We keep getting asked for a heavy welding positioner by fabrication shops that weld frames, drums and housings of a few tonnes and now roll them over with the crane. They want to bolt the job to a round table, turn it at welding speed and tilt it so every seam is welded flat. It has to take 5,000 kg, with the centre of mass up to 150 mm above the table face and 150 mm off the table's axis. Tilt from level to at least 120 degrees, the whole swing in 75 seconds or less. Rotation is endless, anywhere from 0.05 to 0.9 rpm. The table should be at least 1.3 m across and take their M20 clamps. Work 3 m across must clear the floor with the table vertical, so we need at least 500 mm of height adjustment. They change height only between jobs, with the table empty and an overhead crane to hand.

If the power fails or someone hits the stop, the work stays where it is. They weld at up to 500 A, and that current must not find its way home through bearings or gears. Supply is 400 V three-phase from a 32 A red five-pin socket, about 4.5 kW in all, electrics to IP54. Expect spatter, grinding dust and single-shift use. It bolts to a concrete floor with M24 anchors, inside 3.0 by 2.2 m including the swing of the bare table, and must weigh under 3.5 t. Their own fitters will maintain it, so wearing parts should be ones they can buy or we can remake.

We'd build about 25 a year. This is a mid-priced machine: cost matters, but not at the expense of holding the load. We're a plate and welding shop with a modest machine room. The mill's travel is shorter than a table this wide, and our gear hobber can't cut really coarse teeth.

---

**What the load asks**

The payload weighs 5,000 × 9.81 = 49 kN. Its tilting moment depends on how far the table face stands from the tilt axis, so I keep that distance in view throughout. It ends at 380 mm. The load's centre is then 530 mm out and 150 mm to the side, 551 mm from the tilt axis, which makes 27 kN m. I add 2 kN m as an estimate for the tilting structure and size for 29. Rotation is worst with the table upright: 49 kN × 0.15 m = 7.36 kN m.

**Tilting 29 kN m**

A hydraulic cylinder on a 400 mm arm, centred on a 135 degree swing, has only 153 mm of lever left at the far end. There the payload still asks about 24 kN m, so the cylinder must push more than 150 kN, and the machine needs a power pack. A gearbox straight on the trunnion would have to be rated for the full 29 kN m. I choose a toothed quadrant of 660 mm pitch radius: 29 / 0.66 = 44 kN at the teeth, which a bought worm box can manage through two open gear stages.

The quadrant has module 12 teeth, 120 mm wide, and an 18-tooth pinion. Tooth bending is about 44,000 / (120 × 12 × 0.31) = 99 MPa. These teeth are too coarse for our hobber, so they get round roots and are milled. The rim is C45, welded to a 15 mm web. The middle of the teeth lies 52.5 mm from that web's middle, so a 6 mm inner web closes the quadrant to a box against twist.

Upstream come a module 6 spur pair of 90 and 18 teeth, a 50:1 worm box and twin belts at 2.5:1. In all that is 3,819:1. A 2.2 kW motor gives 14.8 N m at 1,420 rpm; at an estimated 60 % efficiency the table sees about 34 kN m, and I rate the drive at 32. The worm box delivers about 1,100 N m of its 1,500. Full tilt takes 135 / 360 × 3,819 / 1,420 min, or about 60 s.

I don't rely on the worm to lock. The box has its own 32 N m brake on the worm, where the load asks 29,000 / 1,528 = 19 N m even without friction. A lost belt therefore doesn't drop the work. Limit switches end the travel, with solid stops two degrees beyond.

**Turning the table from a body that stays still**

With motor, variator and gearbox under the table, some 150 kg of drive would swing in the spatter and its power cables would flex at every tilt. I leave them in the body and bring the torque in along the tilt axis: chain, a shaft through the hollow left trunnion, then a bevel pinion and a 70-tooth ring gear. The price is that tilting with this drive braked also turns the table, by 16/70 of the tilt, or 31 degrees over the full swing.

A hydrostatic variator gives 46 to 1,290 rpm. Belts (2.22), gearbox (112.5), chain (17/15) and bevel pair (4.375) divide this by 1,240, for 0.037 to 1.04 rpm. The 1.5 kW motor's 10.1 N m × 1,364 × an estimated 0.56 gives 7.7 kN m. The 24B-1 chain pulls 7,360 / 4.375 / 0.104 = 16 kN. Because a variator creeps, the gearbox has its own 16 N m brake on its input, where the load asks 13.2.

**Spindle, table and crosshead**

The spindle runs in two opposed taper roller bearings, 130 and 110 mm in the bore. Under its flange the payload bends it with 49 kN × 0.439 m = 21.5 kN m, or 100 MPa on 130 mm, and reverses this at every turn. Hence quenched and tempered 42CrMo4 and a ground 10 mm fillet. All loads together make 113 MPa there, against a fatigue limit of 175.

The 1,500 mm table stands on four spacers over a 1,040 mm ribbed faceplate. That leaves 105 mm under the slots for clamp bolts, and a burnt table can be unbolted. It also adds lever, which I accept. The table is flame-cut from 30 mm plate and faced to 25 after welding, in two settings because of the mill's travel.

The crosshead is a welded box of 10 mm plate. Its trunnions turn on 110 mm journals in greased bronze bushes. If weight and tooth load simply add, the right one carries 80 kN: 80,000 / (110 × 85) = 8.6 MPa. Both journals are cut in line after welding. The pedestals sit on 45 degree pads, so the crosshead comes in from above and in front, square to the pads. A shim sets the quadrant's mesh, and a steel key in each pad stops the pedestal from sliding down the slope. The ring gear's mesh can crush a hand, so the gear turns in a fixed pan of 3 mm sheet, screwed to the crosshead. The pan's lip leaves 5 mm round the gear, too little for a finger. On each side of the bevel pinion's hub, though, the deck's well stays open for up to 17 mm outside the pan, and a finger could reach under its wall to the pinion's teeth. Both gaps still need a cover.

**Height without a lift**

Powered columns would serve only a few changes between jobs. The customer has a crane, so the body hangs on four pins between four posts, with holes 210 mm apart. With the table vertical, the payload is 865 mm ahead of the front pins and the pins are 1,175 mm apart. The front pair takes 85 kN from it and the rear pair is pulled up by 36, so the pins need closed holes, not hooks. With the machine's own weight and the load 150 mm to one side, I estimate 64 kN on the worst pin; in shear a 64 mm pin sees 20 MPa. Bending governs: 64 kN × 50 mm from mid-post to lug gives 124 MPa, and about 155 in the retaining screw's 48 mm groove, about half of C45's yield. All holes are reamed in one jig after welding. A retaining screw holds each pin in its lug.

For lifting, two shackles lie on the body's back, and a third sling goes through the table's bore to an eye in the spindle.

**Weld current and cables**

A 600 A brush bears on the spindle's foot in a laminate holder. A 120 mm² lead runs from it to a stud insulated from the front plate. Between its eyes the lead has 1,350 mm free; the eyes are 997 mm apart at level and 883 at 135 degrees. It is the only cable that crosses the tilt axis.

**Making and assembling 25 a year**

That number doesn't pay for casting patterns. Frames are laser-cut or flame-cut plate and sawn section, mostly S355, welded and painted; seats, pads, bores and the faces that must be true are machined afterwards. Motors, gearboxes, variator, chain, belts, rolling bearings and switchgear are bought.

The drives go into the body first, then the body into the cradle. The finished crosshead comes down onto its pads, followed by chain, guards, faceplate and table, then the control box and rear cover. For service, the cover hangs on two hooks while its screws are out, jack screws tension the chain and the rotation belts, and the spur gears, ring gear and chain are sprayed through holes in their guards.

**Against the brief**

- Payload: tilt is met by calculation, with 32 kN m for 29. Rotation isn't shown: 7.7 for 7.36 is only 5 % in hand, on an estimated efficiency. An 80 mm variator pulley would give 8.7 and still 0.92 rpm; its belts have to be worked out. Both need a test at rated moment. Taller work must be lighter: 4,000 kg at 300 mm above the face, up to 100 mm off the axis.
- Tilt: met, 135 degrees for 120, in about 60 s for 75.
- Speed: met, 0.037 to 1.04 rpm for 0.05 to 0.9.
- Table: met, 1,500 mm for 1,300, with six 22 mm slots for M20.
- Height: met, 630 mm for 500, in four settings.
- 3 m work: met at the top setting. The axis is then at 1,930 mm, which leaves 430 mm to the floor, above the 200 mm toes. Past vertical it's missed: work this wide meets the posts shortly before 120 degrees. A further limit switch must stop the tilt short of them, unless a key releases it for narrower work. Its angle at each height, and a place that the other switches' strikers don't pass, have to be worked out. Do you need the full 120 at this width?
- Holding on power loss or stop: missed. While every part is whole, the brakes have the torque; stopping distance to be tested. But a broken chain would free an off-centre table, and broken teeth in the open tilt gears would let the load swing down; no brake beyond them catches that. Each axis needs another spring brake that closes at any stop or such a break, and holds the load without the broken part: one from the body to the crosshead, and one from the body to the shaft in the left trunnion, so that tilting can still turn the table. The first must hold 29 kN m and the second 7.36 / 4.375 = 1.7; their make, their place and what senses a break have to be worked out. So has a way to hold the table if bevel teeth break, which neither brake catches. The table's added brake also backs the gearbox brake, which has only a fifth in hand.
- Weld current: met for 500 A, with a brush rated 600, a lead good for about 500 without pause and insulation at both ends. At the lowest height setting the lead's loop may brush the front tie; it must be shortened or held up before release, then tested.
- Supply: met, with a 32 A plug and 3.7 kW of motors at about 82 % efficiency, so about 4.5 kW with both at full load.
- IP54: to be tested on the box. The quadrant runs bare, and it and the ring gear need regular grease. The quadrant's mesh can crush a hand too, and its fixed guard is missed: the tooth spaces are 27 mm deep and would carry a finger under a plain edge. How a guard closes the mesh from both sides, and still lets the pinion out to the front, has to be worked out.
- Spatter, dust and single shifts: life isn't shown. The quadrant's flanks bear up to 715 MPa, more than unhardened C45 stands endlessly, and dust wears them; their life and the ring gear's have to be worked out, or both hardened.
- Floor: met, 2.59 by 1.92 m for 3.0 by 2.2, with the table's swing, and holes for M24 anchors.
- Mass: 2.7 t budgeted. My tally of the pieces is nearer 3.1 t; both are under 3.5, but the added brakes and the quadrant's guard must fit in the 0.4 t left, and the first machine gets weighed.
- Maintenance: met, as the wearing parts are bought or can be remade, except for the bevel pair: no hobber cuts it, so how we mill its module 11 teeth, or who cuts them, has to be worked out.
- Cost: not costed; to be priced before release.

The model that follows doesn't yet have the added brakes, the means to hold the table if bevel teeth break, the quadrant's guard, the covers beside the bevel pinion's hub or the extra limit switch. All of these protect people, so we won't release the machine for building without them.

design.py (build123d, millimetres) builds the pieces and their assembly, and ends with product, the parts list, where each made piece names the folder of its shop programs. Its other words: bodies: what moves as one, the first standing still; joins: how the copies of a body hold; joints: a tree, each at 0 in the pose drawn; couples: gears, screws, belts and cables; followers: pushed along until they touch; springs: their two ends; cables: drawn only; order: each copy with the way it comes from, and how far; show: about six seconds of the product at work; stands: false if it is held, hung or bolted down; mounted: what a wall, door or bench holds; carries: the load of its use; yearly: how many are made in a year; spec: the ratings, loads, sizes and flows of such a product; drives: what moves each axis; tools: tool points with their payload; tolerances: datums, sizes and fits that matter, by piece. Part 1 of 6:

FILE: design.py
"""Two-axis welding positioner, 5,000 kg, on a pinned height cradle.

+x is the front, toward which the table tips; -y is the right side. Heights named h count from the tilt axis.
"""
from math import acos, asin, atan, atan2, cos, degrees, hypot, pi, radians, sin, sqrt, tan

from build123d import *


BASE = (Align.CENTER, Align.CENTER, Align.MIN)
TOP = (Align.CENTER, Align.CENTER, Align.MAX)
PITCH = {3: 0.5, 4: 0.7, 5: 0.8, 6: 1, 8: 1.25, 10: 1.5, 12: 1.75, 16: 2, 20: 2.5}  # ISO 261 coarse
CLEAR = {3: 3.4, 4: 4.5, 5: 5.5, 6: 6.6, 8: 9, 10: 11, 12: 13.5, 16: 17.5, 20: 22}  # ISO 273 medium
KEYS = {24: (8, 7, 4), 28: (8, 7, 4), 60: (18, 11, 7), 80: (22, 14, 9), 85: (22, 14, 9)}  # DIN 6885: width, height, depth in the shaft
KEY_ROOM, TWIN = 0.4, (0, 180)  # over a key's back; the slow shafts have two keys to a seat
SLIP, RUN, TIGHT = 0.04, 0.1, 0.09  # on the diameter: keyed seats and pilots, journals, pressed bushes
CLOSE_IN = 0.08  # a bush is bored this much larger, for its bore shrinks as it is pressed in
SHIM = 1  # chosen at assembly, to set the quadrant's and the ring gear's backlash, and the pinion's end float


def polar(r, angle, about=(0, 0)):
    return about[0] + r * cos(radians(angle)), about[1] + r * sin(radians(angle))


def circle_of(r, count, first=0, about=(0, 0)):
    return [polar(r, first + 360 * k / count, about) for k in range(count)]


def meet(p, a, q, b):
    """Where the line through p at the angle a crosses the line through q at the angle b."""
    run = ((q[0] - p[0]) * sin(radians(b)) - (q[1] - p[1]) * cos(radians(b))) / sin(radians(b - a))
    return polar(run, a, p)


# ---- Cradle
POST_X, POST_Y = (-1510, -335), 740  # centres along the machine, inner faces across it; lugs and guide strips stand 5 clear of the posts
POST_W, POST_T, POST_H, POST_CORNER, POST_CHAMFER = 150, 90, 810, 50, 1.5
PIN_D, PIN_Z, PIN_PITCH, PIN_LEVELS = 65, 326, 210, (-1, 0, 1, 2)
PIN_PLAY, PIN_LENGTH, PIN_COLLAR, PIN_HANDLE = 1, 250, (76, 14), (42, 116)
PIN_NOSE, PIN_GROOVE = (14, 8), (48, 26)  # length and drop of the cone that draws the body into line; root and width of the groove for the retaining screw
RETAINER_D, RETAINER_LENGTH = 12, 55  # one thread runs through the lug's wall and its sleeve
BEAM = (200, 75, 9)  # channel: height, toe, wall
BEAM_Y = POST_Y + POST_T - BEAM[1]
BEAM_LENGTH = POST_X[1] - POST_X[0] - POST_W
TOE_X, TOE_TIP, TOE_PLATE_T = POST_X[1] + POST_W / 2, 520, 8
GUSSET = (125, 540, 15, 12)  # foot, height, head, thickness
FOOT, ANCHOR_D = (160, 130, 15), 26  # for M24 floor anchors
ANCHOR_TAB, ANCHOR_HOLE, ANCHOR_Y = (80, 95, 10), 48, 490  # angle cleat: legs, length, wall; its hole from the heel
FRONT_TIE, FRONT_TIE_X = (200, 80, 6, 9), -205  # box section: height, width, wall, corner
TUBE = (80, 80, 6, 9)  # box section of the stubs and of the body's ties
REAR_X = POST_X[0] - POST_W / 2 - TUBE[0] - 5  # the rear lugs pass the tie at the lowest level
STUB_Y = POST_Y + POST_T - TUBE[1]
CAP_PLATE, CAP_BOLTS = (76, 235, 20), (635, 692)
STUB_PLATE = (TUBE[1], 190, 12)  # on each stub's back, under its cap plate

# ---- Body
TILT_Z, TILT_RANGE = 1510, 135
SIDE_Y, SIDE_T = 585, 15
OUTER_Y = SIDE_Y + SIDE_T
FLANGE_Y, FLANGE_W, FLANGE_T = 575, 70, 10
FLANGE_MID = FLANGE_Y + FLANGE_W / 2
RAIL, RAIL_TOP = (260, 75, 12), -1015
LUG, LUG_CAP_T = (160, 160, 10, 15), 8  # box section of the pin lugs
LUG_HEIGHT, LUG_HOLE = RAIL[0] - LUG_CAP_T, PIN_Z - TILT_Z - RAIL_TOP + RAIL[0]  # from the lug's foot
LUG_Y = FLANGE_Y + LUG[0] / 2
LUG_SLEEVE, LUG_LIP = 90, (150, 12, 30)  # a sleeve through both walls carries the pin; the lip stands on the cap, toward the post
GUIDE, GUIDE_Y = (LUG_HEIGHT, 70, 12), 680  # steers the body down the posts
LINER, LINER_X = (LUG_HEIGHT - 10, 20, 3), 55  # on each lug and guide strip; chosen from 0 to 8 thick with the body tried in its cradle, to leave 2 at the tightest level
RAIL_LENGTH = POST_X[1] - POST_X[0] - LUG[0]
RAIL_PLATE, RAIL_PLATE_Y = (300, RAIL[0] - 2 * RAIL[2], 10), 625  # closes the channel behind each front lug, whose pin twists it with 8 kN m
SILL = (80, 2 * FLANGE_Y, RAIL[2])  # takes that moment across, along the front plate's foot
PAD, PAD_SLOPE, PEDESTAL_H = (300, 85, 20), 45, 104
PAD_BOLT, PAD_BOLT_Y, NUT_STRIP = 112, 632, (34, 3)
PEDESTAL_KEY, KEY_POCKET = (32, 63, 18), (74, 9, 5)  # DIN 6880 key steel, half in the pad and half in the pedestal; its pockets' length, depth and corner. Teeth and weight push 62 kN down the slope: 133 MPa on its flank
KEY_SINK, KEY_LEAD = (15, 9), 0.6  # for the M8 cap screw that holds the key in its pad; the chamfers that lead the pedestal on
PAD_MID = polar(PEDESTAL_H + SHIM + PAD[2], 180 + PAD_SLOPE)
CROWN, CHIN = polar(142, 90 + PAD_SLOPE, PAD_MID), polar(PAD[0] / 2, PAD_SLOPE - 90, PAD_MID)
BACK_SLOPE, BACK_R, BACK_X = 18, 450, -1450
NOSE_SLOPE, FRONT_X, KNEE_R = 51, -490, 20
BACK_CENTRE = meet(polar(BACK_R, BACK_SLOPE - 90, CROWN), BACK_SLOPE, (BACK_X + BACK_R, 0), 90)
BACK_RUN = (CROWN[0] - polar(BACK_R, 90 + BACK_SLOPE, BACK_CENTRE)[0]) / cos(radians(BACK_SLOPE))
KNEE = meet(CHIN, NOSE_SLOPE, (FRONT_X, 0), 90)
NOSE_RUN = hypot(CHIN[0] - KNEE[0], CHIN[1] - KNEE[1])
NOSE_FLANGE, FRONT_FLANGE = 440, 190  # on the right they stop short of the gear guard
FRONT_T, FRONT_R, FRONT_LIP = 6, 10, 180  # front plate
TOP_TIE_U, KNEE_TIE = 580, (-545, -705)
BED_TIES, BED_T, BED_DROP = (-1385, -1080, -560), 10, 15  # the bed closes the drive bay from below
SHIELD_T, SHIELD_R, SHIELD_Y, SHIELD_FOOT_X, SHIELD_NOTCH = 2, 3, (-360, 574), -380, (175, 115)  # closes the bay toward the work, and lets the switches' cables by
SHIELD_SCREW_Y, SHIELD_SCREW_OFF = (-150, 450), 22  # off the middle of each upper tie
BEARER = (50, 2 * FLANGE_Y, FLANGE_T)
COVER_T, COVER_U, COVER_HEM, COVER_CREASE, COVER_TUCK, COVER_SKIRT = 3, 535, -950, -970, 8, 295
COVER_R, COVER_WAIST, COVER_HOLE = 6, FLANGE_Y - 5, 11
WINDOW, WINDOW_H = (190, 225), -792
COVER_HOOK, COVER_HOOK_Y = (12, 80, 8), 250  # hangs the cover on its bearer while the screws are out
DIAL_POCKET, DIAL_HOLE = (240, 65), 114  # behind the window; keeps the hand at the dial off coupling and belts
COVER_SCREW_U, COVER_SCREW_H, COVER_SCREW_Y = (650, 980), (-752, -920), 350
NAMEPLATE, NAMEPLATE_U = (70, 200, 1.5), 850
EYE_U, EYE_H, EYE_R, EYE_D, EYE_T, EYE_Y, EYE_FOOT = 265, 55, 52, 36, 25, 601, (-70, 110)
SHACKLE_BAR, SHACKLE_GAP, SHACKLE_REACH, SHACKLE_PIN, SHACKLE_EYE = 28, 76, 165, 32, 66
SHACKLE_Y = EYE_Y - 1 + SHACKLE_GAP / 2
TRIM_EYE = (20, 30, 40, 72)  # DIN 580: thread, shank, inside and outside; in the spindle's head, for the sling's third leg
STUD_Y, STUD_H, STUD_HOLE = 50, -900, 24  # M16 weld return stud
STUD_BUSH = (44, 5)  # flange of the insulating bush on each side of the front plate
STUD_EYE_Y, HEAD_EYE_Y, HEAD_EYE_H = STUD_Y + 150, 280, -225  # the weld return's eyes, on the front plate and on the trough's front wall: its loop hangs inside the knee flange, and off the trough's corner
RETURN_RISE, RETURN_DROP = (240, 130, -390), (290, 420, -400)  # x, y, h: the weld return's way from the brush up to the trough's eye, and down from it
RETURN_LOOP = ((-220, 420, -930), (-330, 350, -960))  # the foot of its slack loop, on the side away from the quadrant
CABLE_EYE, GROMMET = (50, 50, 4), (22, 32, 36, 3)  # bore, hole, lip, its thickness
CABLE_POST, CABLE_POST_AT = (44, 275), (-1047, -290)  # on the bed: it holds the tilt motor's two cables above its belts
WALL_EYES = (((-1115, -730), 80), ((-1050, -500), 62), ((-885, -310), 35))  # place and slope: they lead the limit switches' cables up the right side plate, behind and over the tilt belts


def on_back(u, depth=0):
    """The point u down the body's sloping back, and depth under the flange's face."""
    return polar(depth, BACK_SLOPE - 90, polar(u, 180 + BACK_SLOPE, CROWN))


# ---- Tilt drive: twin belts 2.5, worm 50, spur pair 5, quadrant 6.11; 3,819 to 1 gives 135 degrees in 60 s
QUADRANT_M, QUADRANT_Z, QUADRANT_PINION_Z, QUADRANT_LASH, QUADRANT_ROOT = 12, 110, 18, 0.6, 6.2
QUADRANT_Y, QUADRANT_W, QUADRANT_BORE_R, WEB_T = 565, 120, 610, 15
QUADRANT_STRIP_T, HUMP_R, HUMP_FOOT = 12, 92, 240
INNER_WEB_T, INNER_WEB_IN, INNER_WEB_GAP = 6, 6, 1  # closes the quadrant to a box, set in for its weld, with a root gap to each bent side of the trough: 42 kN twist the rim by under 0.04 across its teeth, which bear 715 MPa at most
CLAMP_HOLE = 9  # holds a large gear while its teeth are cut
RIM_HOLES = [polar(627, a) for a in (-8, -62, -118, -172)]
PINION_HOLES, WHEEL_CLAMPS = circle_of(68, 4, 45), circle_of(215, 6, 30)
PINION_WAY = 220.5
PINION_AT = polar(QUADRANT_M * (QUADRANT_Z + QUADRANT_PINION_Z) / 2, PINION_WAY)
PINION_W, PINION_Y = 126, QUADRANT_Y - QUADRANT_W / 2
SPUR_M, WHEEL_Z, SPUR_PINION_Z, SPUR_LASH, SPUR_WAY = 6, 90, 18, 0.3, 241
SPUR_CENTRES = SPUR_M * (WHEEL_Z + SPUR_PINION_Z) / 2
TILT_REDUCER_AT = polar(SPUR_CENTRES, SPUR_WAY, PINION_AT)
WHEEL_Y, WHEEL_W, WHEEL_HOLES = 619, 60, (6, 160, 100)  # lightening holes: count, radius, diameter
WHEEL_HUB = (130, 146, 120)  # seat, shoulder, length
SPUR_PINION_Y, SPUR_PINION_W, SPUR_BORE = 611, 70, 60
SHAFT_D, SHAFT_SEAT, LONG_KEY = 85, 80, 110
SHAFT_END_Y = 2 * PINION_Y - WHEEL_Y
SHAFT_SHOULDER = WHEEL_Y - SHAFT_END_Y
SHAFT_LENGTH = SHAFT_SHOULDER + WHEEL_HUB[2] - 1
SHAFT_KEYS = (PINION_Y - SHAFT_END_Y, SHAFT_SHOULDER + WHEEL_HUB[2] / 2)
PILOT_D, CARTRIDGE_D, CARTRIDGE_T, CARTRIDGE_NOSE, CARTRIDGE_BORE = 120, 170, 18, 26.5, 97
CARTRIDGE_SCREWS, CARTRIDGE_GREASE_WAY = circle_of(72, 4), -45
GREASE_PIPE, PIPE_NOTCH, SPRAY_HOLE = (11, 220), (14, 17), 10  # across flats and length: it brings the outer cartridge's nipple out through the guard; gears and chain are sprayed through holes
CHEEK_Y = 2 * PINION_Y - OUTER_Y + SHIM  # the face that the inner cartridge's shim lies on
REDUCER_FLANGE, REDUCER_BOLTS = 105, circle_of(90, 6)
BUSH_FLANGE = 5
TILT_WORM, MOTOR_PULLEY, VARIATOR_PULLEY, WORM_PULLEY = 50, 80, 90, 200
WORM_CENTRES, WORM_Y = 125, 465
PEAR_R, PEAR_TAIL_R, PEAR_TAIL, PEAR_DEPTH, BAND_T, FACE_T = 297, 105, 350, 92, 2, 3
BOSS_D, BOSS_WALL, BOSS_H, BOSS_HOLE = 180, 4, 57, 18
GUARD_TAB, GUARD_TAB_AT = (30, 30, 6), ((0, 135), (0, 175), (PEAR_TAIL, 265))
SWITCH_R, SWITCH_WAYS, SWITCH_SCREWS, SWITCH_NECK = 627, (200, 208.5), ((-27, 0), (27, 0)), 17
SWITCH_SLIDE, SWITCH_SHIM = 10, 3  # slots set each switch's angle, and a pack of 0 to 6 its plunger's depth
STRIKER, STRIKER_RAMP = (68, 10, 20, 40), 2  # length, height, width, flat; the height at which its 30 degree ramps begin
STRIKER_LEAD = degrees((STRIKER[3] / 2 + 3.5) / SWITCH_R)  # the contact opens 0.15 degrees before each end; contactor, brakes and the stop itself take 30, 20 and 47 ms, in which the full load runs 0.18
PLUNGER_STROKE, PLUNGER_PRESSED, PLUNGER_AT_END = 6, 4, 3  # in all, on the flat, and on the ramp; the contact opens after 2
END_STOP, STOP_WAYS, OVERRUN = (30, 34, 70), (-3.5, 187), 2  # one at each end, welded through: should a switch fail, it meets the cheek so many degrees later

# ---- Crosshead
HEAD_HALF, HEAD_TOP, HEAD_BOTTOM, HEAD_T, HEAD_R = 240, -15, -275, 10, 15
HEAD_Y = QUADRANT_Y - WEB_T
END_HALF, END_BOTTOM = 280, -295
SADDLE_Y, SADDLE_T = 425, 15
TRUNNION_D, TRUNNION_BODY, TRUNNION_IN, TRUNNION_SHOULDER, TRUNNION_OUT = 110, 140, 416, FLANGE_Y - BUSH_FLANGE - 0.5, FLANGE_Y + PAD[1] + 0.5
PEDESTAL_R, PEDESTAL_FOOT, PEDESTAL_BORE, TRUNNION_PLAY = 82, 27, 125, 0.2
TRUNNION_CAP = (134, 8)
PINION_WELL, WELL_CORNER = (108, 205), 40  # half width and inner end
DOUBLER, FLOOR_RING, DECK_HOLE = (200, 25), (150, 20), 290  # radius and thickness of the two rings that carry the spindle housing
FLOOR_RING_HOLES = circle_of(128, 4)

# ---- Rotation drive: variator 1.1 to 31, twin belts 2.22, bevel-helical box 11.25, worm 10, chain 1.13, bevel 4.375; 1,364 to 1 gives 1 rpm
BEVEL_M, RING_Z, BEVEL_Z, BEVEL_LASH, BEVEL_ROOT = 11, 70, 16, 0.5, 4
RING_OUT, RING_TOE, RING_LAND, RING_IN = 387, 312, 288, 245  # radii; a groove lies between the teeth and the bolts' land
RING_FACE, RING_GROOVE, RING_BACK = 62, 86, 122
RING_BOLTS, RING_DOWELS, RING_DOWEL_D = circle_of(266, 8), circle_of(266, 2, 15), 16
RING_GUARD_R, RING_GUARD_T, RING_GUARD_TOP, RING_GUARD_GAP = 405, 3, 118, 5  # a fixed pan round the ring gear, clear of the pinion's heel; its lip leaves a gap too narrow for a finger
RING_GUARD_SCREWS, RING_SPRAY_AT = [(x, y) for x in (-170, 170) for y in (-250, 250)], (350, 0)  # the teeth are sprayed from below, in front of the trough
BEVEL_TOE, BEVEL_HEEL, BEVEL_HUB_D, BEVEL_HUB = 312, BEVEL_M * RING_Z / 2, 110, 410
CROSS_D, CROSS_SEAT, CROSS_BORE, SHORT_KEY = 65, 60, 72, 90
NEEDLE_BEARING, THRUST_WASHER = (CROSS_D, 78, 35), (CROSS_D + 0.6, 105, TRUNNION_IN - BEVEL_HUB)  # NK 65/35: bore, outside, width
NEEDLE_SEAT = NEEDLE_BEARING[1] - 0.02  # N7
SPROCKET_Y, SPROCKET_HUB, SPROCKET_TEETH = TRUNNION_OUT + THRUST_WASHER[2] + 0.5, 100, (17, 15)
CROSS_LENGTH = SPROCKET_Y + SPROCKET_HUB - 1 - BEVEL_TOE
CROSS_KEYS = ((BEVEL_HUB - BEVEL_TOE) / 2, SPROCKET_Y + SPROCKET_HUB / 2 - BEVEL_TOE)
CHAIN_PITCH, CHAIN_ROLLER, CHAIN_INNER, CHAIN_PLATE, CHAIN_LINKS = 38.1, 25.4, 25.4, (33, 5.5), 68  # ISO 606, 24B-1; 16 kN of pull puts 29 MPa on its joints
CHAIN_CENTRES, CHAIN_WAY, CHAIN_Y = 990.5, 217, 695  # each span is 26 whole pitches, so both sprockets' polygons keep step, and the table's speed is even within 1 %
CHAIN_SLACKEN, CHAIN_TAKE_UP = 3, 32  # a jack screw slides the reducer along its slots, for 2.5 % of wear
JACK, JACK_GAP, JACK_SCREW = (40, 40, 30), 12, 90
TURN_REDUCER_AT, TURN_PILOT_D = polar(CHAIN_CENTRES, CHAIN_WAY), 80
PRIMARY_RATIO, TURN_WORM, VARIATOR_RATIO, PRIMARY_X, PRIMARY_CENTRES = 11.25, 10, 1.1, -235, 63
CHAIN_GUARD_R, CHAIN_GUARD_Y, CHAIN_GUARD_DEPTH, PILLAR_AT, PILLAR_D = (135, 120), 665, 115, (330, 580, 830), 25
CHAIN_GUARD_CENTRES, CHAIN_SPRAY_AT = CHAIN_CENTRES + CHAIN_TAKE_UP, (455, 55)
PILLAR_LENGTH, PILLAR_STUD, PILLAR_THREAD = CHAIN_GUARD_Y + CHAIN_GUARD_DEPTH - OUTER_Y, 14, 16
PILLAR_STEP, PILLAR_NECK, GUARD_BACK_HOLES = CHAIN_GUARD_Y - FACE_T - OUTER_Y, 20, (116, 84)  # the guard's back lies on the steps

# ---- Spindle
UPPER_BEARING, UPPER_H = (130, 200, 45, 34), 30  # 32026: bore, outside, width, cup
LOWER_BEARING, LOWER_H = (110, 170, 38, 29), -297  # 32022
UPPER_CUP, LOWER_CUP = UPPER_BEARING[1] - 0.04, LOWER_BEARING[1] - 0.04  # N7 seats
UPPER_SEAL, LOWER_SEAL = (160, 200, 12), (90, 110, 12)  # both lips point up: air and spent grease leave under the upper one, and the lower one keeps grease off the brush
SEAL_LEAD, SEAL_LEAD_SLOPE = 3.5, 30  # the cone on the seal's ring, which enters against the lip
HOUSING_D, HOUSING_HEAD_D, HOUSING_TOP = 210, 226, 89
UPPER_SHOULDER, HOUSING_BORE, HOUSING_WAIST = 182, 158, (-100, -125)  # the cups' shoulders, where the 32026 asks 173 to 190 and the 32022 152 to 160: each clears its cage, and bares its cup to a drift
CAGE_ROOM = (164, 12)  # in the earth cap, below the lower cup; the 32022 asks 163 and 9
HOUSING_FLANGE, HOUSING_SCREWS = (270, 40), circle_of(122, 8)  # bolted in, so that no weld comes near its ground seats; the two rings' bores take the moment
HOUSING_SEAT, HOUSING_FOOT = HEAD_TOP + DOUBLER[1], LOWER_H - LOWER_BEARING[2]
SPINDLE_FLANGE, SPINDLE_PILOT, SPINDLE_TAIL, SPINDLE_TOP = (230, 30), (100, 20), -392, RING_BACK - SHIM
SPINDLE_SCREWS = circle_of(93, 8)
SPINDLE_FILLET = 10  # under the flange; the seal's ring bridges it. 113 MPa of turning bending there, against a fatigue limit of 175
LOCKNUT = (145, 21.5)  # M110 x 2
CAP_SCREWS, CAP_FLANGE, CAP_FLOOR, CAP_FOOT = circle_of(95, 4, 45), 12, -460, -468
HOLDER_D, HOLDER_NOSE, HOLDER_FOOT, SPRING_SEAT = 100, 44, -470, -450  # the insulating holder of brush, spring and pin
CAP_SEAL_H = -376
BRUSH_D, BRUSH_H, BRUSH_STEM = 70, 26, (16, 104)
BRUSH_SPRING = (4, 40, 3, 44)  # wire, outside, active coils, free length
SPRING_POCKET, BRUSH_GIVE = 42, 6  # the brush meets the pocket's rim before the spring is solid
BRUSH_PIN, BRUSH_PIN_R, BRUSH_PIN_DEPTH = (8, 45), 30, 25  # stands in a slot of the brush, which so can't turn

# ---- Table
TABLE_TURN = 5
TABLE_R, TABLE_T, TABLE_H, TABLE_PLATE = 750, 25, 380, 30  # faced from the thicker plate after welding
SKIRT_R, SKIRT_T, SKIRT_H = 740, 10, 50
SLOTS, SLOT_W, SLOT_FROM, SLOT_TO, TABLE_BORE = 6, 22, 200, 680, 100  # for M20 clamp bolts
CENTRING_RINGS, ENGRAVED = range(150, 750, 100), 0.5  # radii and depth of these 90 degree vees
TABLE_RIB_FROM, TABLE_RIB_T = 110, 12
FACING = 3  # comes off the faceplate after welding
FACEPLATE_R, FACEPLATE_T, FACEPLATE_H = 520, 25 - FACING, 250
SPACER = (100, 120, TABLE_H - TABLE_T - FACEPLATE_H)
SPACER_R, SPACER_WAYS, STUD_LENGTH = 466, (45, 135, 225, 315), 265
DOWEL_D, SPACER_DOWEL, SPACER_DOWEL_DEPTH, TABLE_DOWEL = 20, 40, 31, 50  # beside each stud; the dowels bear the work's weight when the table is tilted
CARRIER_R, CARRIER_T = 295, 25
HUB_D, HUB_WALL = 273, 10
FACEPLATE_HOLE = HUB_D - 4 * HUB_WALL
FACEPLATE_WINDOW, FACEPLATE_WINDOWS = 190, circle_of(340, 4)  # in the bays that carry no spacer
RIBS, RIB_T, RIB_TO, RIB_END = 8, 20, 495, 57
RIB_H = FACEPLATE_H - FACEPLATE_T - RING_BACK - CARRIER_T

# ---- Motors and variator on the bed
TILT_MOTOR = dict(height=100, radius=98, length=405, shaft=(28, 60), feet=(160, 140, 63), bolt=10)  # IEC 100L, B3
TURN_MOTOR = dict(height=90, radius=88, length=370, shaft=(24, 50), feet=(140, 125, 56), bolt=8)  # IEC 90L, B3
MOTOR_FOOT = 12
TILT_MOTOR_AT, TURN_X, TURN_MOTOR_Y, TURN_BELT_Y = (-955, -175), -1225, -165, 362  # each fan's cowl has 50 of free air behind it
BELT_SHAFT, BELT_OUT, SMALL_KEY = (28, 60), 42, 40  # every pulley's shaft end; the rim's middle from its shoulder
BELT_PITCH = 15  # from groove to groove
COUPLING = (65, 105, 5)  # diameter, length, gap to each shoulder
VARIATOR_H, VARIATOR_Y, VARIATOR_LENGTH, VARIATOR_R, VARIATOR_FEET = 140, -40, 340, 112, (170, 250, 45)
PACKER = (190, 40, VARIATOR_H - TURN_MOTOR["height"])
BED_X, BELT_TAKE_UP = (POST_X[0] + LUG[0] / 2, FRONT_X - FRONT_T), 30
VENT, VENTS_AT, VENT_COUNT = (150, 10), ((-1225, -480), (-800, 160)), 7  # slots too narrow for a finger
SLIDE, SLIDE_Y, SLIDE_TRAVEL = (270, 710, 15), -370, (20, 42)  # variator and motor are lined up on one plate, which goes forward to free the belts and back to follow the chain
SLIDE_BOLTS = [(TURN_X + s * 80, y) for y in (-105, 322) for s in (-1, 1)]
BELT_JACK, BELT_JACK_Y, BELT_JACK_SCREW = (40, 24, 20), 250, 90
TILT_FEET = [(TILT_MOTOR_AT[0] + TILT_MOTOR["feet"][2] + k * TILT_MOTOR["feet"][1], TILT_MOTOR_AT[1] + s * TILT_MOTOR["feet"][0] / 2) for k in (0, 1) for s in (-1, 1)]
PACKER_Y = [TURN_MOTOR_Y - TURN_MOTOR["feet"][2] - k * TURN_MOTOR["feet"][1] for k in (0, 1)]
TURN_FEET = [(TURN_X + s * TURN_MOTOR["feet"][0] / 2, y) for y in PACKER_Y for s in (-1, 1)]
VARIATOR_BOLTS = [(TURN_X + s * VARIATOR_FEET[0] / 2, VARIATOR_Y + VARIATOR_FEET[2] + k * VARIATOR_FEET[1]) for k in (0, 1) for s in (-1, 1)]

# ---- Control box; places count from its middle, seen from the door
BOX_AT, BOX, BOX_DEPTH, BOX_T = (-1132, -752), 400, 205, 1.5
DOOR, DOOR_DEPTH, DOOR_FACE, GASKET = 410, 22, 210.5, (404, 384, 6)
PANEL_HOLE, GLAND_HOLE = 22.5, 20.5
SEAL_T, SEAL_SEATED = 2, 1.6  # flat sealing rings under glands, spacers and door fittings
SEALS = {"Gland seal": (20, 25), "Panel seal": (22, 28), "Spacer seal": (8, 14)}
LAMPS, STOP_AT, ISOLATOR_AT, LOCK_AT = ((0, 135), (100, 135)), (0, 0), (0, -135), (-152, 0)
HINGE_X, HINGE_Z, HINGES = DOOR / 2 + 8, DOOR_FACE - DOOR_DEPTH, (-130, 130)
HINGE_R, HINGE_T, HINGE_PIN_D, HINGE_PRESS, DOOR_LUG_BORE = 7, 10, 6, 0.025, 6.4
KEEPER, KEEPER_W, KEEPER_T, KEEPER_Z, CAM = [34, (15, 3), 18], 16, 3, 178, (42, 20, 3)  # the keeper's ramp draws the door onto its gasket
BOX_SCREWS = [(x, y) for x in (-168, 168) for y in (-105, 168)]
BACKPLATE, BACKPLATE_Y, BACKPLATE_Z = (364, 301, 3), 31.5, 13.5
BONDING_STUDS, BONDING_LENGTH = ((-150, -160), (150, -150), (70, 20)), 16  # M6: in the box, in the door and on the body
LOOM_CLAMP, LOOM_X, LOOM_Z = (32, 10, 24, 16), 169, 140  # opening, stand-off and length
LOOM_LOOP = (80, 15, 160)  # the crest of the loom's slack
LEAD_D, MOTOR_CABLE_D, SIGNAL_CABLE_D, EARTH_WIRE_D = 13, 11, 7, 5
INNER_GLANDS = [(20, -137), (56, -137), (2, -175), (74, -175), (38, -175), (-16, -137), (-34, -175), (92, -137)]  # two motors, their brakes, the variator, two limit switches, earth
FLOOR_GLANDS = [(x, 110) for x in (-10, 70)]
RAILS = {"long": (0, 110, 340), "short": (-60, -25, 190)}  # EN 60715 top hat, 35 x 7.5: middle and length
RAIL_SCREWS = [(x + s * (length / 2 - 15), y) for x, y, length in RAILS.values() for s in (-1, 1)]
BOARD, BOARD_AT, BOARD_PILLAR = (110, 110, 1.6), (105, -25), 10
PLUG_PITCH = 5.08
BOARD_PLUGS = {"supply": (43, 36), "door": (13 - PLUG_PITCH / 2, 43), "main coil": (-43, 22), "tilt coils": (-43, -2), "rotation coils": (-43, -24 - PLUG_PITCH / 2), "pendant": (13 - PLUG_PITCH / 2, -43), "limits": (43, PLUG_PITCH / 2 - 2), "variator": (43, -22), "overloads": (-22, 43)}
BOARD_HOLES = [(x, y) for x in (-50, 50) for y in (-50, 50)]
PENDANT, PENDANT_SLOPE, PENDANT_ROLL, PENDANT_Y, PENDANT_REST, BUTTON_PITCH = (310, 78, 58), 44, 10, 686, 115, 31
PLUG_AT, PLUG_LEAN = (-1062, 654), 27


# ---- Sketches and features that several pieces share

def contour(corners):
    """A closed outline from corners (a, b), or (a, b, c) where the corner has a chamfer c."""
    points = []
    for k, (a, b, *cut) in enumerate(corners):
        if not cut:
            points.append((a, b))
            continue
        for other in (corners[k - 1], corners[(k + 1) % len(corners)]):
            share = cut[0] / hypot(other[0] - a, other[1] - b)
            points.append((a + (other[0] - a) * share, b + (other[1] - b) * share))
    return points


def outline(corners, plane=Plane.XY):
    with BuildSketch(plane) as sketch:
        with BuildLine():
            Polyline(contour(corners), close=True)
        make_face()
    return sketch.sketch


def half_section(corners):
    """What is revolved about z: corners are (radius, z)."""
    return outline(corners, Plane.XZ)


def sleeve(outside, bore, length, chamfer=1):
    return [(bore / 2, 0, chamfer), (outside / 2, 0, chamfer), (outside / 2, length, chamfer), (bore / 2, length, chamfer)]


def flanged_bush(bore, outside, length, flange):
    """The flange lies under z = 0."""
    r, inside = (outside + TIGHT) / 2, (bore + CLOSE_IN) / 2
    return [(inside, -BUSH_FLANGE, 1), (flange / 2, -BUSH_FLANGE, 0.5), (flange / 2, 0), (r, 0), (r, length, 1), (inside, length, 1)]


CENTRE_D = 8  # a 60 degree centre for the lathe's tailstock and the grinder


def centred(z):
    """A shaft's lower end, from its axis out."""
    return [(0, z + CENTRE_D / 2 / tan(radians(30))), (CENTRE_D / 2, z)]


def end_plate(outside, thickness):
    """Countersunk for an ISO 10642 M12 screw."""
    return [(CLEAR[12] / 2, 0), (outside / 2, 0, 0.5), (outside / 2, thickness, 1), (13.5, thickness), (CLEAR[12] / 2, thickness - 13.5 + CLEAR[12] / 2)]


def channel(height, toe, wall):
    half = height / 2
    return outline([(-half, 0), (half, 0), (half, toe), (half - wall, toe), (half - wall, wall), (wall - half, wall), (wall - half, toe), (-half, toe)], Plane.YZ)


def box_section(width, height, wall, corner):
    with BuildSketch(Plane.YZ) as sketch:
        RectangleRounded(width, height, corner)
        RectangleRounded(width - 2 * wall, height - 2 * wall, corner - wall, mode=Mode.SUBTRACT)
    return sketch.sketch


def bent(steps, thickness, start=(0, 0)):
    """The section of a strip that runs along x and folds up: steps are straights, or bends (angle, inside radius)."""
    here, way = start, 0
    with BuildSketch(Plane.XZ) as sketch:
        with BuildLine():
            Line(here, polar(thickness, 90, here))
            for step in steps:
                if isinstance(step, tuple):
                    angle, inside = step
                    centre = polar(inside + thickness, way + 90, here)
                    for r in (inside, inside + thickness):
                        ThreePointArc(*(polar(r, way - 90 + angle * k / 2, centre) for k in range(3)))
                    way += angle
                    here = polar(inside + thickness, way - 90, centre)
                else:
                    there = polar(step, way, here)
                    Line(here, there)
                    Line(polar(thickness, way + 90, here), polar(thickness, way + 90, there))
                    here = there
            Line(here, polar(thickness, way + 90, here))
        make_face()
    return sketch.sketch


def setback(angle, outside):
    """From a bend's start to the corner of its outer faces."""
    return outside * tan(radians(angle / 2))


def pear(head, tail, centres, plane=Plane.XY):
    """Two circles and their tangents: the head at the origin, the tail along x."""
    touch = degrees(acos((head - tail) / centres))
    with BuildSketch(plane) as sketch:
        with BuildLine():
            ThreePointArc(polar(head, touch), (-head, 0), polar(head, -touch))
            ThreePointArc(polar(tail, touch, (centres, 0)), (centres + tail, 0), polar(tail, -touch, (centres, 0)))
            for a in (touch, -touch):
                Line(polar(head, a), polar(tail, a, (centres, 0)))
        make_face()
    return sketch.sketch


def pear_band(head, tail, centres):
    """The steps of a band round a pear, from its seam in the middle of one tangent."""
    touch = degrees(acos((head - tail) / centres))
    half = centres * sin(radians(touch)) / 2
    return [half, (2 * touch, tail - BAND_T), 2 * half, (360 - 2 * touch, head - BAND_T), half - 0.5]


def band_place(head, tail, centres, depth):
    """Where that band lies round a pear that stands on z = 0."""
    touch = degrees(acos((head - tail) / centres))
    a, b = polar(head, -touch), polar(tail, -touch, (centres, 0))
    return Pos((a[0] + b[0]) / 2, (a[1] + b[1]) / 2, depth / 2) * Rot(0, 0, 90 - touch) * Rot(-90, 0, 0)


def half_gap(module, teeth, lash, radius):
    """Half the angle of the gap between two 20 degree involute teeth, in radians."""
    pitch, involute = module * teeth / 2, lambda a: tan(a) - a
    base = pitch * cos(radians(20))
    return pi / (2 * teeth) + lash / (2 * pitch) - involute(radians(20)) + involute(acos(min(base / radius, 1)))


def hobbed_root(module, teeth, lash, lean):
    """Radius, and angle from the gap's middle, where the hob's rounded tip cuts at that lean."""
    pitch, nose = module * teeth / 2, 0.2 * module
    land = pi * module / 4 + lash / 2 - 1.25 * module * tan(radians(20)) - nose * tan(radians(35))
    deep = 1.25 * module - nose
    x, y = polar(nose, lean - 90, (deep * tan(radians(lean)), pitch - deep))
    return hypot(x, y), degrees(atan2(x, y) - (deep * tan(radians(lean)) - land) / pitch)


def spur_gear(module, teeth, lash):
    """A tooth stands on +x."""
    pitch, middle = module * teeth / 2, 180 / teeth
    root = [hobbed_root(module, teeth, lash, lean) for lean in (0, 20, 40, 52, 60, 66, 70)]
    start, tip = root[-1][0] + 0.1 * module, pitch + module
    flank = root + [(r, degrees(half_gap(module, teeth, lash, r))) for r in (start + (tip - start) * k / 5 for k in range(6))]
    point = lambda p, side, gap=middle: polar(p[0], gap + side * p[1])
    with BuildLine() as tooth:
        for side in (-1, 1):
            Spline([point(p, side) for p in flank])
        ThreePointArc(point(flank[0], -1), polar(flank[0][0], middle), point(flank[0], 1))
        ThreePointArc(point(flank[-1], 1), polar(tip, 2 * middle), point(flank[-1], -1, 3 * middle))
    return Face(Wire([edge.rotate(Axis.Z, 2 * middle * k) for k in range(teeth) for edge in tooth.edges()]))


def milled_gap(teeth):
    """A gap of the quadrant or its pinion, on +x. Too coarse for a hob, it has a round root for an end mill."""
    pitch, gap = QUADRANT_M * teeth / 2, lambda r: degrees(half_gap(QUADRANT_M, teeth, QUADRANT_LASH, r))
    base, middle, tip = pitch * cos(radians(20)), pitch - 1.25 * QUADRANT_M + QUADRANT_ROOT, pitch + 1.1 * QUADRANT_M
    if middle > base:
        way, foot = gap(middle) - degrees(QUADRANT_ROOT / base), hypot(base, sqrt(middle ** 2 - base ** 2) - QUADRANT_ROOT)
    else:  # inside its base circle the flank is radial
        way, foot = gap(base) - degrees(asin(QUADRANT_ROOT / middle)), sqrt(middle ** 2 - QUADRANT_ROOT ** 2)
    start, root, mouth = max(foot, base), polar(middle - QUADRANT_ROOT, way), polar(tip + 3 * QUADRANT_M, gap(tip))
    with BuildSketch() as sketch:
        with BuildLine():
            RadiusArc(root, polar(foot, gap(foot)), QUADRANT_ROOT)
            if foot < start:
                Line(polar(foot, gap(foot)), polar(start, gap(start)))
            Spline([polar(r, gap(r)) for r in (start + (tip - start) * (k / 7) ** 1.5 for k in range(8))])
            Line(polar(tip, gap(tip)), mouth)
            mirror(about=Plane.XZ)
            for x, y in (root, mouth):
                Line((x, y), (x, -y))
        make_face()
    return sketch.sketch


def milled_gear(teeth, sweep=360):
    """A tooth stands on +x; the teeth run clockwise from it."""
    with BuildSketch() as sketch:
        Circle(QUADRANT_M * (teeth + 2) / 2)
        with PolarLocations(0, teeth * sweep // 360, -180 / teeth, -sweep):
            add(milled_gap(teeth), mode=Mode.SUBTRACT)
    return sketch.sketch


def meshing(angle, teeth, other_teeth, way):
    """The angle at which a gear meshes with one that stands at angle, from which it lies toward way."""
    return way + 180 + 180 / other_teeth - (angle - way) * teeth / other_teeth


CONE_DISTANCE = BEVEL_M * hypot(RING_Z, BEVEL_Z) / 2


def cone_angle(teeth):
    return degrees(asin(BEVEL_M * teeth / 2 / CONE_DISTANCE))


def bevel_gap(teeth, share=1):
    """A straight bevel gear's gap at that share of the cone distance: x across it, y out from the pitch cone."""
    module, virtual = BEVEL_M * share, teeth / cos(radians(cone_angle(teeth)))
    pitch, root, top = module * virtual / 2, -1.25 * module, 1.3 * module
    base, gap = pitch * cos(radians(20)), lambda r: half_gap(module, virtual, BEVEL_LASH * share, r)
    flank = lambda r: (r * sin(gap(r)), r * cos(gap(r)) - pitch)
    with BuildSketch() as sketch:
        with BuildLine():
            if base > pitch + root:
                points = [flank(base + (pitch + top - base) * (k / 7) ** 1.5) for k in range(8)]
                foot, head = ((pitch + root) * tan(gap(base)), root), points[-1]
                Spline(points)
                Line(foot, points[0])
            else:  # so flat a wheel has a rack's straight flanks
                foot, head = ((flank(pitch)[0] + v * tan(radians(20)), v) for v in (root, top))
                Line(foot, head)
            mirror(about=Plane.YZ)
            for x, y in (foot, head):
                Line((-x, y), (x, y))
        make_face()
        fillet(sketch.vertices().group_by(Axis.Y)[0], BEVEL_ROOT * share)
    return sketch.sketch


BEVEL_SHARES = (0.77, 1.03)  # before the toe and behind the heel


def bevel_plane(teeth, share):
    """Square to the pitch cone, over +x; the cone's apex is the origin."""
    along = Vector(sin(radians(cone_angle(teeth))), 0, cos(radians(cone_angle(teeth))))
    return Plane(along * CONE_DISTANCE * share, x_dir=(0, -1, 0), z_dir=along)


def bevel_gap_sections(teeth):
    return [bevel_plane(teeth, share) * bevel_gap(teeth, share) for share in BEVEL_SHARES]


def tapped(d, depth, pitch=None):
    """A blind thread down from each current location, with its core hole beyond."""
    pitch = pitch or PITCH[d]
    Cylinder(d / 2, depth, align=TOP, mode=Mode.SUBTRACT)
    Cylinder(core_drill(d, pitch) / 2, depth + 3 * pitch, align=TOP, mode=Mode.SUBTRACT)


def core_drill(d, pitch):
    return {(8, 1.25): 6.8, (12, 1.75): 10.2}.get((d, pitch), d - pitch)


def keyway_top(bore):
    _, height, depth = KEYS[bore]
    return bore / 2 + height - depth + KEY_ROOM


def keyway(bore, ways=(0,)):
    """A hub's keyways, at those angles from +x."""
    with BuildSketch() as sketch:
        for angle in ways:
            Rectangle(keyway_top(bore), KEYS[bore][0], rotation=angle, align=(Align.MIN, Align.CENTER))
    return sketch.sketch


def key_outline(seat, length, middle, angle=0):
    """A round-ended key on the floor of its seat, at that angle round a shaft along z."""
    width, _, depth = KEYS[seat]
    with BuildSketch(Plane((*polar(seat / 2 - depth, angle), middle), x_dir=(0, 0, 1), z_dir=(*polar(1, angle), 0))) as sketch:
        SlotOverall(length, width)
    return sketch.sketch


def radial(r, z, way=0):
    """On a round face at that radius and height, with z pointing out."""
    return Rot(0, 0, way) * Pos(r, 0, z) * Rot(0, 90, 0)


NIPPLE, NIPPLE_DEPTH = (8, 1), 8  # M8 x 1 for DIN 71412 grease nipples


def grease_way(depth):
    """A nipple's thread, and its passage, down from each current location."""
    Cylinder(NIPPLE[0] / 2, NIPPLE_DEPTH, align=TOP, mode=Mode.SUBTRACT)
    Cylinder(core_drill(*NIPPLE) / 2, depth, align=TOP, mode=Mode.SUBTRACT)


# ---- Cradle

POST_OUTLINE = [(-POST_W / 2, 0), (POST_W / 2, 0), (POST_W / 2, POST_H, POST_CORNER), (-POST_W / 2, POST_H, POST_CORNER)]
POST_HOLES = [(0, PIN_Z + k * PIN_PITCH) for k in PIN_LEVELS]


def make_post():
    with BuildPart() as piece:
        extrude(outline(POST_OUTLINE), POST_T, dir=(0, 0, 1))
        with Locations(*POST_HOLES):
            Hole(PIN_D / 2)
        chamfer(piece.edges().filter_by(GeomType.CIRCLE), POST_CHAMFER)
    return piece.part


def make_side_beam():
    with BuildPart() as piece:
        extrude(channel(*BEAM), BEAM_LENGTH, dir=(1, 0, 0))
    return piece.part


TOE_LENGTH = TOE_TIP - TOE_X - BEAM[0] / 2  # to the middle of its sloping end


def make_right_toe():
    with BuildPart() as piece:
        extrude(channel(*BEAM), TOE_LENGTH + BEAM[0], dir=(1, 0, 0))
        split(bisect_by=Plane((TOE_LENGTH, 0, 0), z_dir=(1, 1, 0)), keep=Keep.BOTTOM)
    return piece.part


def make_left_toe():
    with BuildPart() as piece:
        add(make_right_toe())
        mirror(about=Plane.XZ, mode=Mode.REPLACE)
    return piece.part


def make_toe_plate():
    with BuildPart() as piece:
        Box(round(hypot(BEAM[0], BEAM[0])) - 2, BEAM[1], TOE_PLATE_T, align=BASE)
    return piece.part


def make_gusset():
    foot, height, head, thickness = GUSSET
    with BuildPart() as piece:
        extrude(outline([(0, 0, 12), (foot, 0), (foot, 10), (head, height), (0, height)]), thickness, dir=(0, 0, 1))
    return piece.part


def make_foot_plate():
    with BuildPart() as piece:
        Box(*FOOT, align=BASE)
        with Locations((0, 10)):
            Hole(ANCHOR_D / 2)
    return piece.part


def make_anchor_tab():
    """Its heel lies along x."""
    leg, length, wall = ANCHOR_TAB
    with BuildPart() as piece:
        extrude(outline([(0, 0), (leg, 0), (leg, wall), (wall, wall), (wall, leg), (0, leg)], Plane.YZ), length / 2, both=True)
        with Locations((0, ANCHOR_HOLE)):
            Hole(ANCHOR_D / 2)
    return piece.part


def make_front_tie():
    with BuildPart() as piece:
        extrude(box_section(*FRONT_TIE), BEAM_Y, both=True)
    return piece.part


def make_tie_stub():
    with BuildPart() as piece:
        extrude(box_section(*TUBE), BEAM[0], dir=(1, 0, 0))
    return piece.part


def make_stub_plate():
    with BuildPart() as piece:
        Box(*STUB_PLATE, align=BASE)
    return piece.part


CAP_PLATE_Y = POST_Y + POST_T - CAP_PLATE[1] / 2


def make_cap_plate():
    with BuildPart() as piece:
        Box(*CAP_PLATE, align=BASE)
        with Locations(*[(0, y - CAP_PLATE_Y) for y in CAP_BOLTS]):
            Hole(CLEAR[20] / 2)
    return piece.part


REAR_TIE_HALF = STUB_Y - 2
REAR_TIE_HOLES = [(s * y, BEAM[0] / 2, CAP_PLATE[0] / 2) for s in (-1, 1) for y in CAP_BOLTS]


def make_rear_tie():
    with BuildPart() as piece:
        extrude(channel(*BEAM), REAR_TIE_HALF, both=True)
        with Locations(*[Pos(p) * Rot(-90, 0, 0) for p in REAR_TIE_HOLES]):
            Hole(CLEAR[20] / 2, 2 * BEAM[2])
    return piece.part


PIN_R, GROOVE_MIDDLE = (PIN_D - PIN_PLAY) / 2, LUG_Y - POST_Y - POST_T
GROOVE_FROM, GROOVE_TO = GROOVE_MIDDLE - PIN_GROOVE[1] / 2, GROOVE_MIDDLE + PIN_GROOVE[1] / 2
HEIGHT_PIN = [(0, -PIN_LENGTH), (PIN_R - PIN_NOSE[1], -PIN_LENGTH), (PIN_R, PIN_NOSE[0] - PIN_LENGTH), (PIN_R, GROOVE_FROM), (PIN_GROOVE[0] / 2, GROOVE_FROM), (PIN_GROOVE[0] / 2, GROOVE_TO), (PIN_R, GROOVE_TO),
              (PIN_R, 0), (PIN_COLLAR[0] / 2, 0, 0.5), (PIN_COLLAR[0] / 2, PIN_COLLAR[1], 2),
              (PIN_HANDLE[0] / 2, PIN_COLLAR[1], 2), (PIN_HANDLE[0] / 2, PIN_COLLAR[1] + PIN_HANDLE[1], 2), (0, PIN_COLLAR[1] + PIN_HANDLE[1])]


def make_height_pin():
    with BuildPart() as piece:
        revolve(half_section(HEIGHT_PIN), Axis.Z)
    return piece.part


# ---- Body

def side_outline():
    """What both side plates have inside their flanges; the tilt axis is the origin."""
    inside, nose = BACK_R - FLANGE_T, polar(FLANGE_T, 90 + NOSE_SLOPE, CHIN)
    front = FRONT_X - FLANGE_T
    with BuildSketch() as sketch:
        with BuildLine():
            Polyline(on_back(BACK_RUN, FLANGE_T), meet(on_back(0, FLANGE_T), BACK_SLOPE, PAD_MID, -PAD_SLOPE), meet(nose, NOSE_SLOPE, PAD_MID, -PAD_SLOPE),
                     meet(nose, NOSE_SLOPE, (front, 0), 90), (front, RAIL_TOP), (BACK_X + FLANGE_T, RAIL_TOP), polar(inside, 180, BACK_CENTRE))
            ThreePointArc(*(polar(inside, a, BACK_CENTRE) for a in (180, 150, 90 + BACK_SLOPE)))
        make_face()
        fillet(sketch.vertices().sort_by_distance((*KNEE, 0))[0], KNEE_R + FLANGE_T)
    return sketch.sketch


def around(centre, places):
    return [(centre[0] + x, centre[1] + y) for x, y in places]


GUARD_TABS = [(polar((PEAR_TAIL_R if along else PEAR_R) + GUARD_TAB[0] / 2, way, polar(along, SPUR_WAY, PINION_AT)), way) for along, way in GUARD_TAB_AT]
RIGHT_TAPS = {8: [p for p, _ in GUARD_TABS] + around(BOX_AT, BOX_SCREWS), 10: around(PINION_AT, CARTRIDGE_SCREWS), 20: around(BOX_AT, INNER_GLANDS)}
PILLARS = [polar(r, CHAIN_WAY) for r in PILLAR_AT]


def make_right_side_plate():
    with BuildPart() as piece:
        with BuildSketch():
            add(side_outline())
            with Locations(PINION_AT):
                Circle(PEAR_R)  # backs the gear guard
        extrude(amount=SIDE_T)
        with Locations(PINION_AT, TILT_REDUCER_AT):
            Hole(PILOT_D / 2)
        with Locations(*around(TILT_REDUCER_AT, REDUCER_BOLTS)):
            Hole(CLEAR[12] / 2)
        for d, places in RIGHT_TAPS.items():
            with Locations(*places):
                Hole(d / 2)
    return piece.part


CHAIN_SLOT, CHAIN_SLOT_MIDDLE = CHAIN_TAKE_UP + CHAIN_SLACKEN, CHAIN_CENTRES + (CHAIN_TAKE_UP - CHAIN_SLACKEN) / 2


def make_left_side_plate():
    middle = polar(CHAIN_SLOT_MIDDLE, CHAIN_WAY)
    with BuildPart() as piece:
        with BuildSketch():
            add(side_outline())
            for width, places in ((TURN_PILOT_D + 0.6, [middle]), (CLEAR[12], around(middle, REDUCER_BOLTS))):
                with Locations(*places):
                    SlotCenterToCenter(CHAIN_SLOT, width, rotation=CHAIN_WAY, mode=Mode.SUBTRACT)
        extrude(amount=SIDE_T)
        with Locations(*PILLARS):
            Hole(12 / 2)
    return piece.part


def make_jack_block():
    with BuildPart() as piece:
        Box(*JACK, align=BASE)
        Hole(16 / 2)
    return piece.part

BACK_FLANGE = [BACK_RUN, (90 - BACK_SLOPE, BACK_R - FLANGE_T), BACK_CENTRE[1] - RAIL_TOP]


def down_the_back(h, y, u=0, lift=0):
    """On the upright part of the back at height h, for a piece that starts u down the slope and lift above the flange; z points out."""
    x, z = polar(BACK_CENTRE[1] - h, 90 - BACK_SLOPE, polar(BACK_R + lift, -BACK_SLOPE, (BACK_RUN - u, BACK_R + lift)))
    return Pos(x, y, z) * Rot(0, 90 + BACK_SLOPE, 0)


BACK_FLANGE_TAPS = [Pos(u, 0, 0) * Rot(180, 0, 0) for u in COVER_SCREW_U] + [down_the_back(h, 0) for h in COVER_SCREW_H]


def make_back_flange():
    with BuildPart() as piece:
        extrude(bent(BACK_FLANGE, FLANGE_T), FLANGE_W / 2, both=True)
        with Locations(*BACK_FLANGE_TAPS):
            Hole(8 / 2, 2 * FLANGE_T)
    return piece.part


def make_nose_flange():
    with BuildPart() as piece:
        Box(NOSE_FLANGE, FLANGE_W, FLANGE_T, align=(Align.MIN, Align.CENTER, Align.MIN))
    return piece.part


def make_front_flange():
    with BuildPart() as piece:
        Box(FRONT_FLANGE, FLANGE_W, FLANGE_T, align=(Align.MIN, Align.CENTER, Align.MIN))
    return piece.part


KNEE_BEND = 90 - NOSE_SLOPE
KNEE_FLANGE = [KNEE[1] - RAIL_TOP - setback(KNEE_BEND, KNEE_R), (KNEE_BEND, KNEE_R), NOSE_RUN - setback(KNEE_BEND, KNEE_R)]


def make_knee_flange():
    with BuildPart() as piece:
        extrude(bent(KNEE_FLANGE, FLANGE_T), FLANGE_W / 2, both=True)
    return piece.part


FRONT_PLATE = [KNEE[1] - RAIL_TOP + RAIL[0] - setback(KNEE_BEND, FRONT_R), (KNEE_BEND, FRONT_R), FRONT_LIP]
STUD_AT = (STUD_H - RAIL_TOP + RAIL[0], -STUD_Y)


def make_front_plate():
    with BuildPart() as piece:
        extrude(bent(FRONT_PLATE, FRONT_T), FLANGE_Y, both=True)
        with Locations(STUD_AT):
            Hole(STUD_HOLE / 2, 2 * FRONT_T)
    return piece.part


STUD_BORE, STUD_NECK = 16.5, (STUD_HOLE - 0.5, FRONT_T / 2 - 0.3)
STUD_BUSH_SECTION = [(STUD_BORE / 2, -STUD_NECK[1]), (STUD_NECK[0] / 2, -STUD_NECK[1], 0.5), (STUD_NECK[0] / 2, 0), (STUD_BUSH[0] / 2, 0), (STUD_BUSH[0] / 2, STUD_BUSH[1]), (STUD_BORE / 2, STUD_BUSH[1])]


def make_stud_bush():
    with BuildPart() as piece:
        revolve(half_section(STUD_BUSH_SECTION), Axis.Z)
    return piece.part


PAD_HOLE_Y = PAD_BOLT_Y - FLANGE_Y - PAD[1] / 2


def key_pocket(plane, play=0):
    with BuildSketch(plane) as sketch:
        RectangleRounded(PEDESTAL_KEY[0] + play, KEY_POCKET[0], KEY_POCKET[2])
    return sketch.sketch


def make_pad():
    with BuildPart() as piece:
        Box(*PAD, align=BASE)
        with Locations((-PAD_BOLT, PAD_HOLE_Y), (PAD_BOLT, PAD_HOLE_Y)):
            Hole(CLEAR[20] / 2)
        extrude(key_pocket(Plane.XY.offset(PAD[2])), -KEY_POCKET[1], mode=Mode.SUBTRACT)
        Hole(8 / 2)
    return piece.part


def make_pedestal_key():
    with BuildPart() as piece:
        Box(*PEDESTAL_KEY, align=BASE)
        chamfer(piece.edges().filter_by(Axis.Y).group_by(Axis.Z)[-1], KEY_LEAD)
        with Locations((0, 0, PEDESTAL_KEY[2])):
            CounterBoreHole(CLEAR[8] / 2, KEY_SINK[0] / 2, KEY_SINK[1], PEDESTAL_KEY[2])
    return piece.part


def make_pedestal_shim():
    with BuildPart() as piece:
        Box(*PAD[:2], SHIM, align=BASE)
        with Locations((-PAD_BOLT, PAD_HOLE_Y), (PAD_BOLT, PAD_HOLE_Y)):
            Hole(CLEAR[20] / 2)
        extrude(key_pocket(Plane.XY, play=2), SHIM, mode=Mode.SUBTRACT)
    return piece.part


def make_nut_strip():
    """The washer of both nuts under a pad."""
    with BuildPart() as piece:
        with BuildSketch():
            SlotCenterToCenter(2 * PAD_BOLT, NUT_STRIP[0])
        extrude(amount=NUT_STRIP[1])
        with Locations((-PAD_BOLT, 0), (PAD_BOLT, 0)):
            Hole(WASHERS[20][0] / 2)
    return piece.part


def make_rail():
    with BuildPart() as piece:
        extrude(channel(*RAIL), RAIL_LENGTH, dir=(1, 0, 0))
    return piece.part


def make_rail_plate():
    with BuildPart() as piece:
        Box(*RAIL_PLATE, align=(Align.MAX, Align.CENTER, Align.MIN))
    return piece.part


def make_sill():
    with BuildPart() as piece:
        Box(*SILL, align=(Align.MAX, Align.CENTER, Align.MIN))
    return piece.part


WELD_GAP, WELD_STOCK = 0.1, 2  # round a part that is set into a cut opening; on a face that is machined after welding
RETAINER_SEAT = Pos(LUG_HOLE, 0) * radial(LUG[0] / 2, 0, -90)


def make_pin_lug():
    with BuildPart() as piece:
        extrude(box_section(*LUG), LUG_HEIGHT, dir=(1, 0, 0))
        with Locations((LUG_HOLE, 0)):
            Hole(LUG_SLEEVE / 2 + WELD_GAP)
        with Locations(RETAINER_SEAT):
            Hole(RETAINER_D / 2, 2 * LUG[2])
    return piece.part


SLEEVE_HOLE = radial(LUG_SLEEVE / 2, 0, -90)


def make_lug_sleeve():
    with BuildPart() as piece:
        Cylinder(LUG_SLEEVE / 2, LUG[1])
        Hole(PIN_D / 2)
        chamfer(piece.edges().filter_by(GeomType.CIRCLE).group_by(SortBy.RADIUS)[0], POST_CHAMFER)
        with Locations(SLEEVE_HOLE):
            Hole(RETAINER_D / 2, LUG_SLEEVE / 2)
    return piece.part


def make_lug_lip():
    with BuildPart() as piece:
        Box(*LUG_LIP, align=BASE)
    return piece.part


def make_lug_cap():
    with BuildPart() as piece:
        with BuildSketch():
            RectangleRounded(LUG[0], LUG[1], LUG[3])
        extrude(amount=LUG_CAP_T)
    return piece.part


def make_guide_strip():
    with BuildPart() as piece:
        Box(*GUIDE, align=(Align.MIN, Align.CENTER, Align.CENTER))
    return piece.part


def make_guide_liner():
    with BuildPart() as piece:
        Box(*LINER, align=(Align.MIN, Align.CENTER, Align.MIN))
    return piece.part
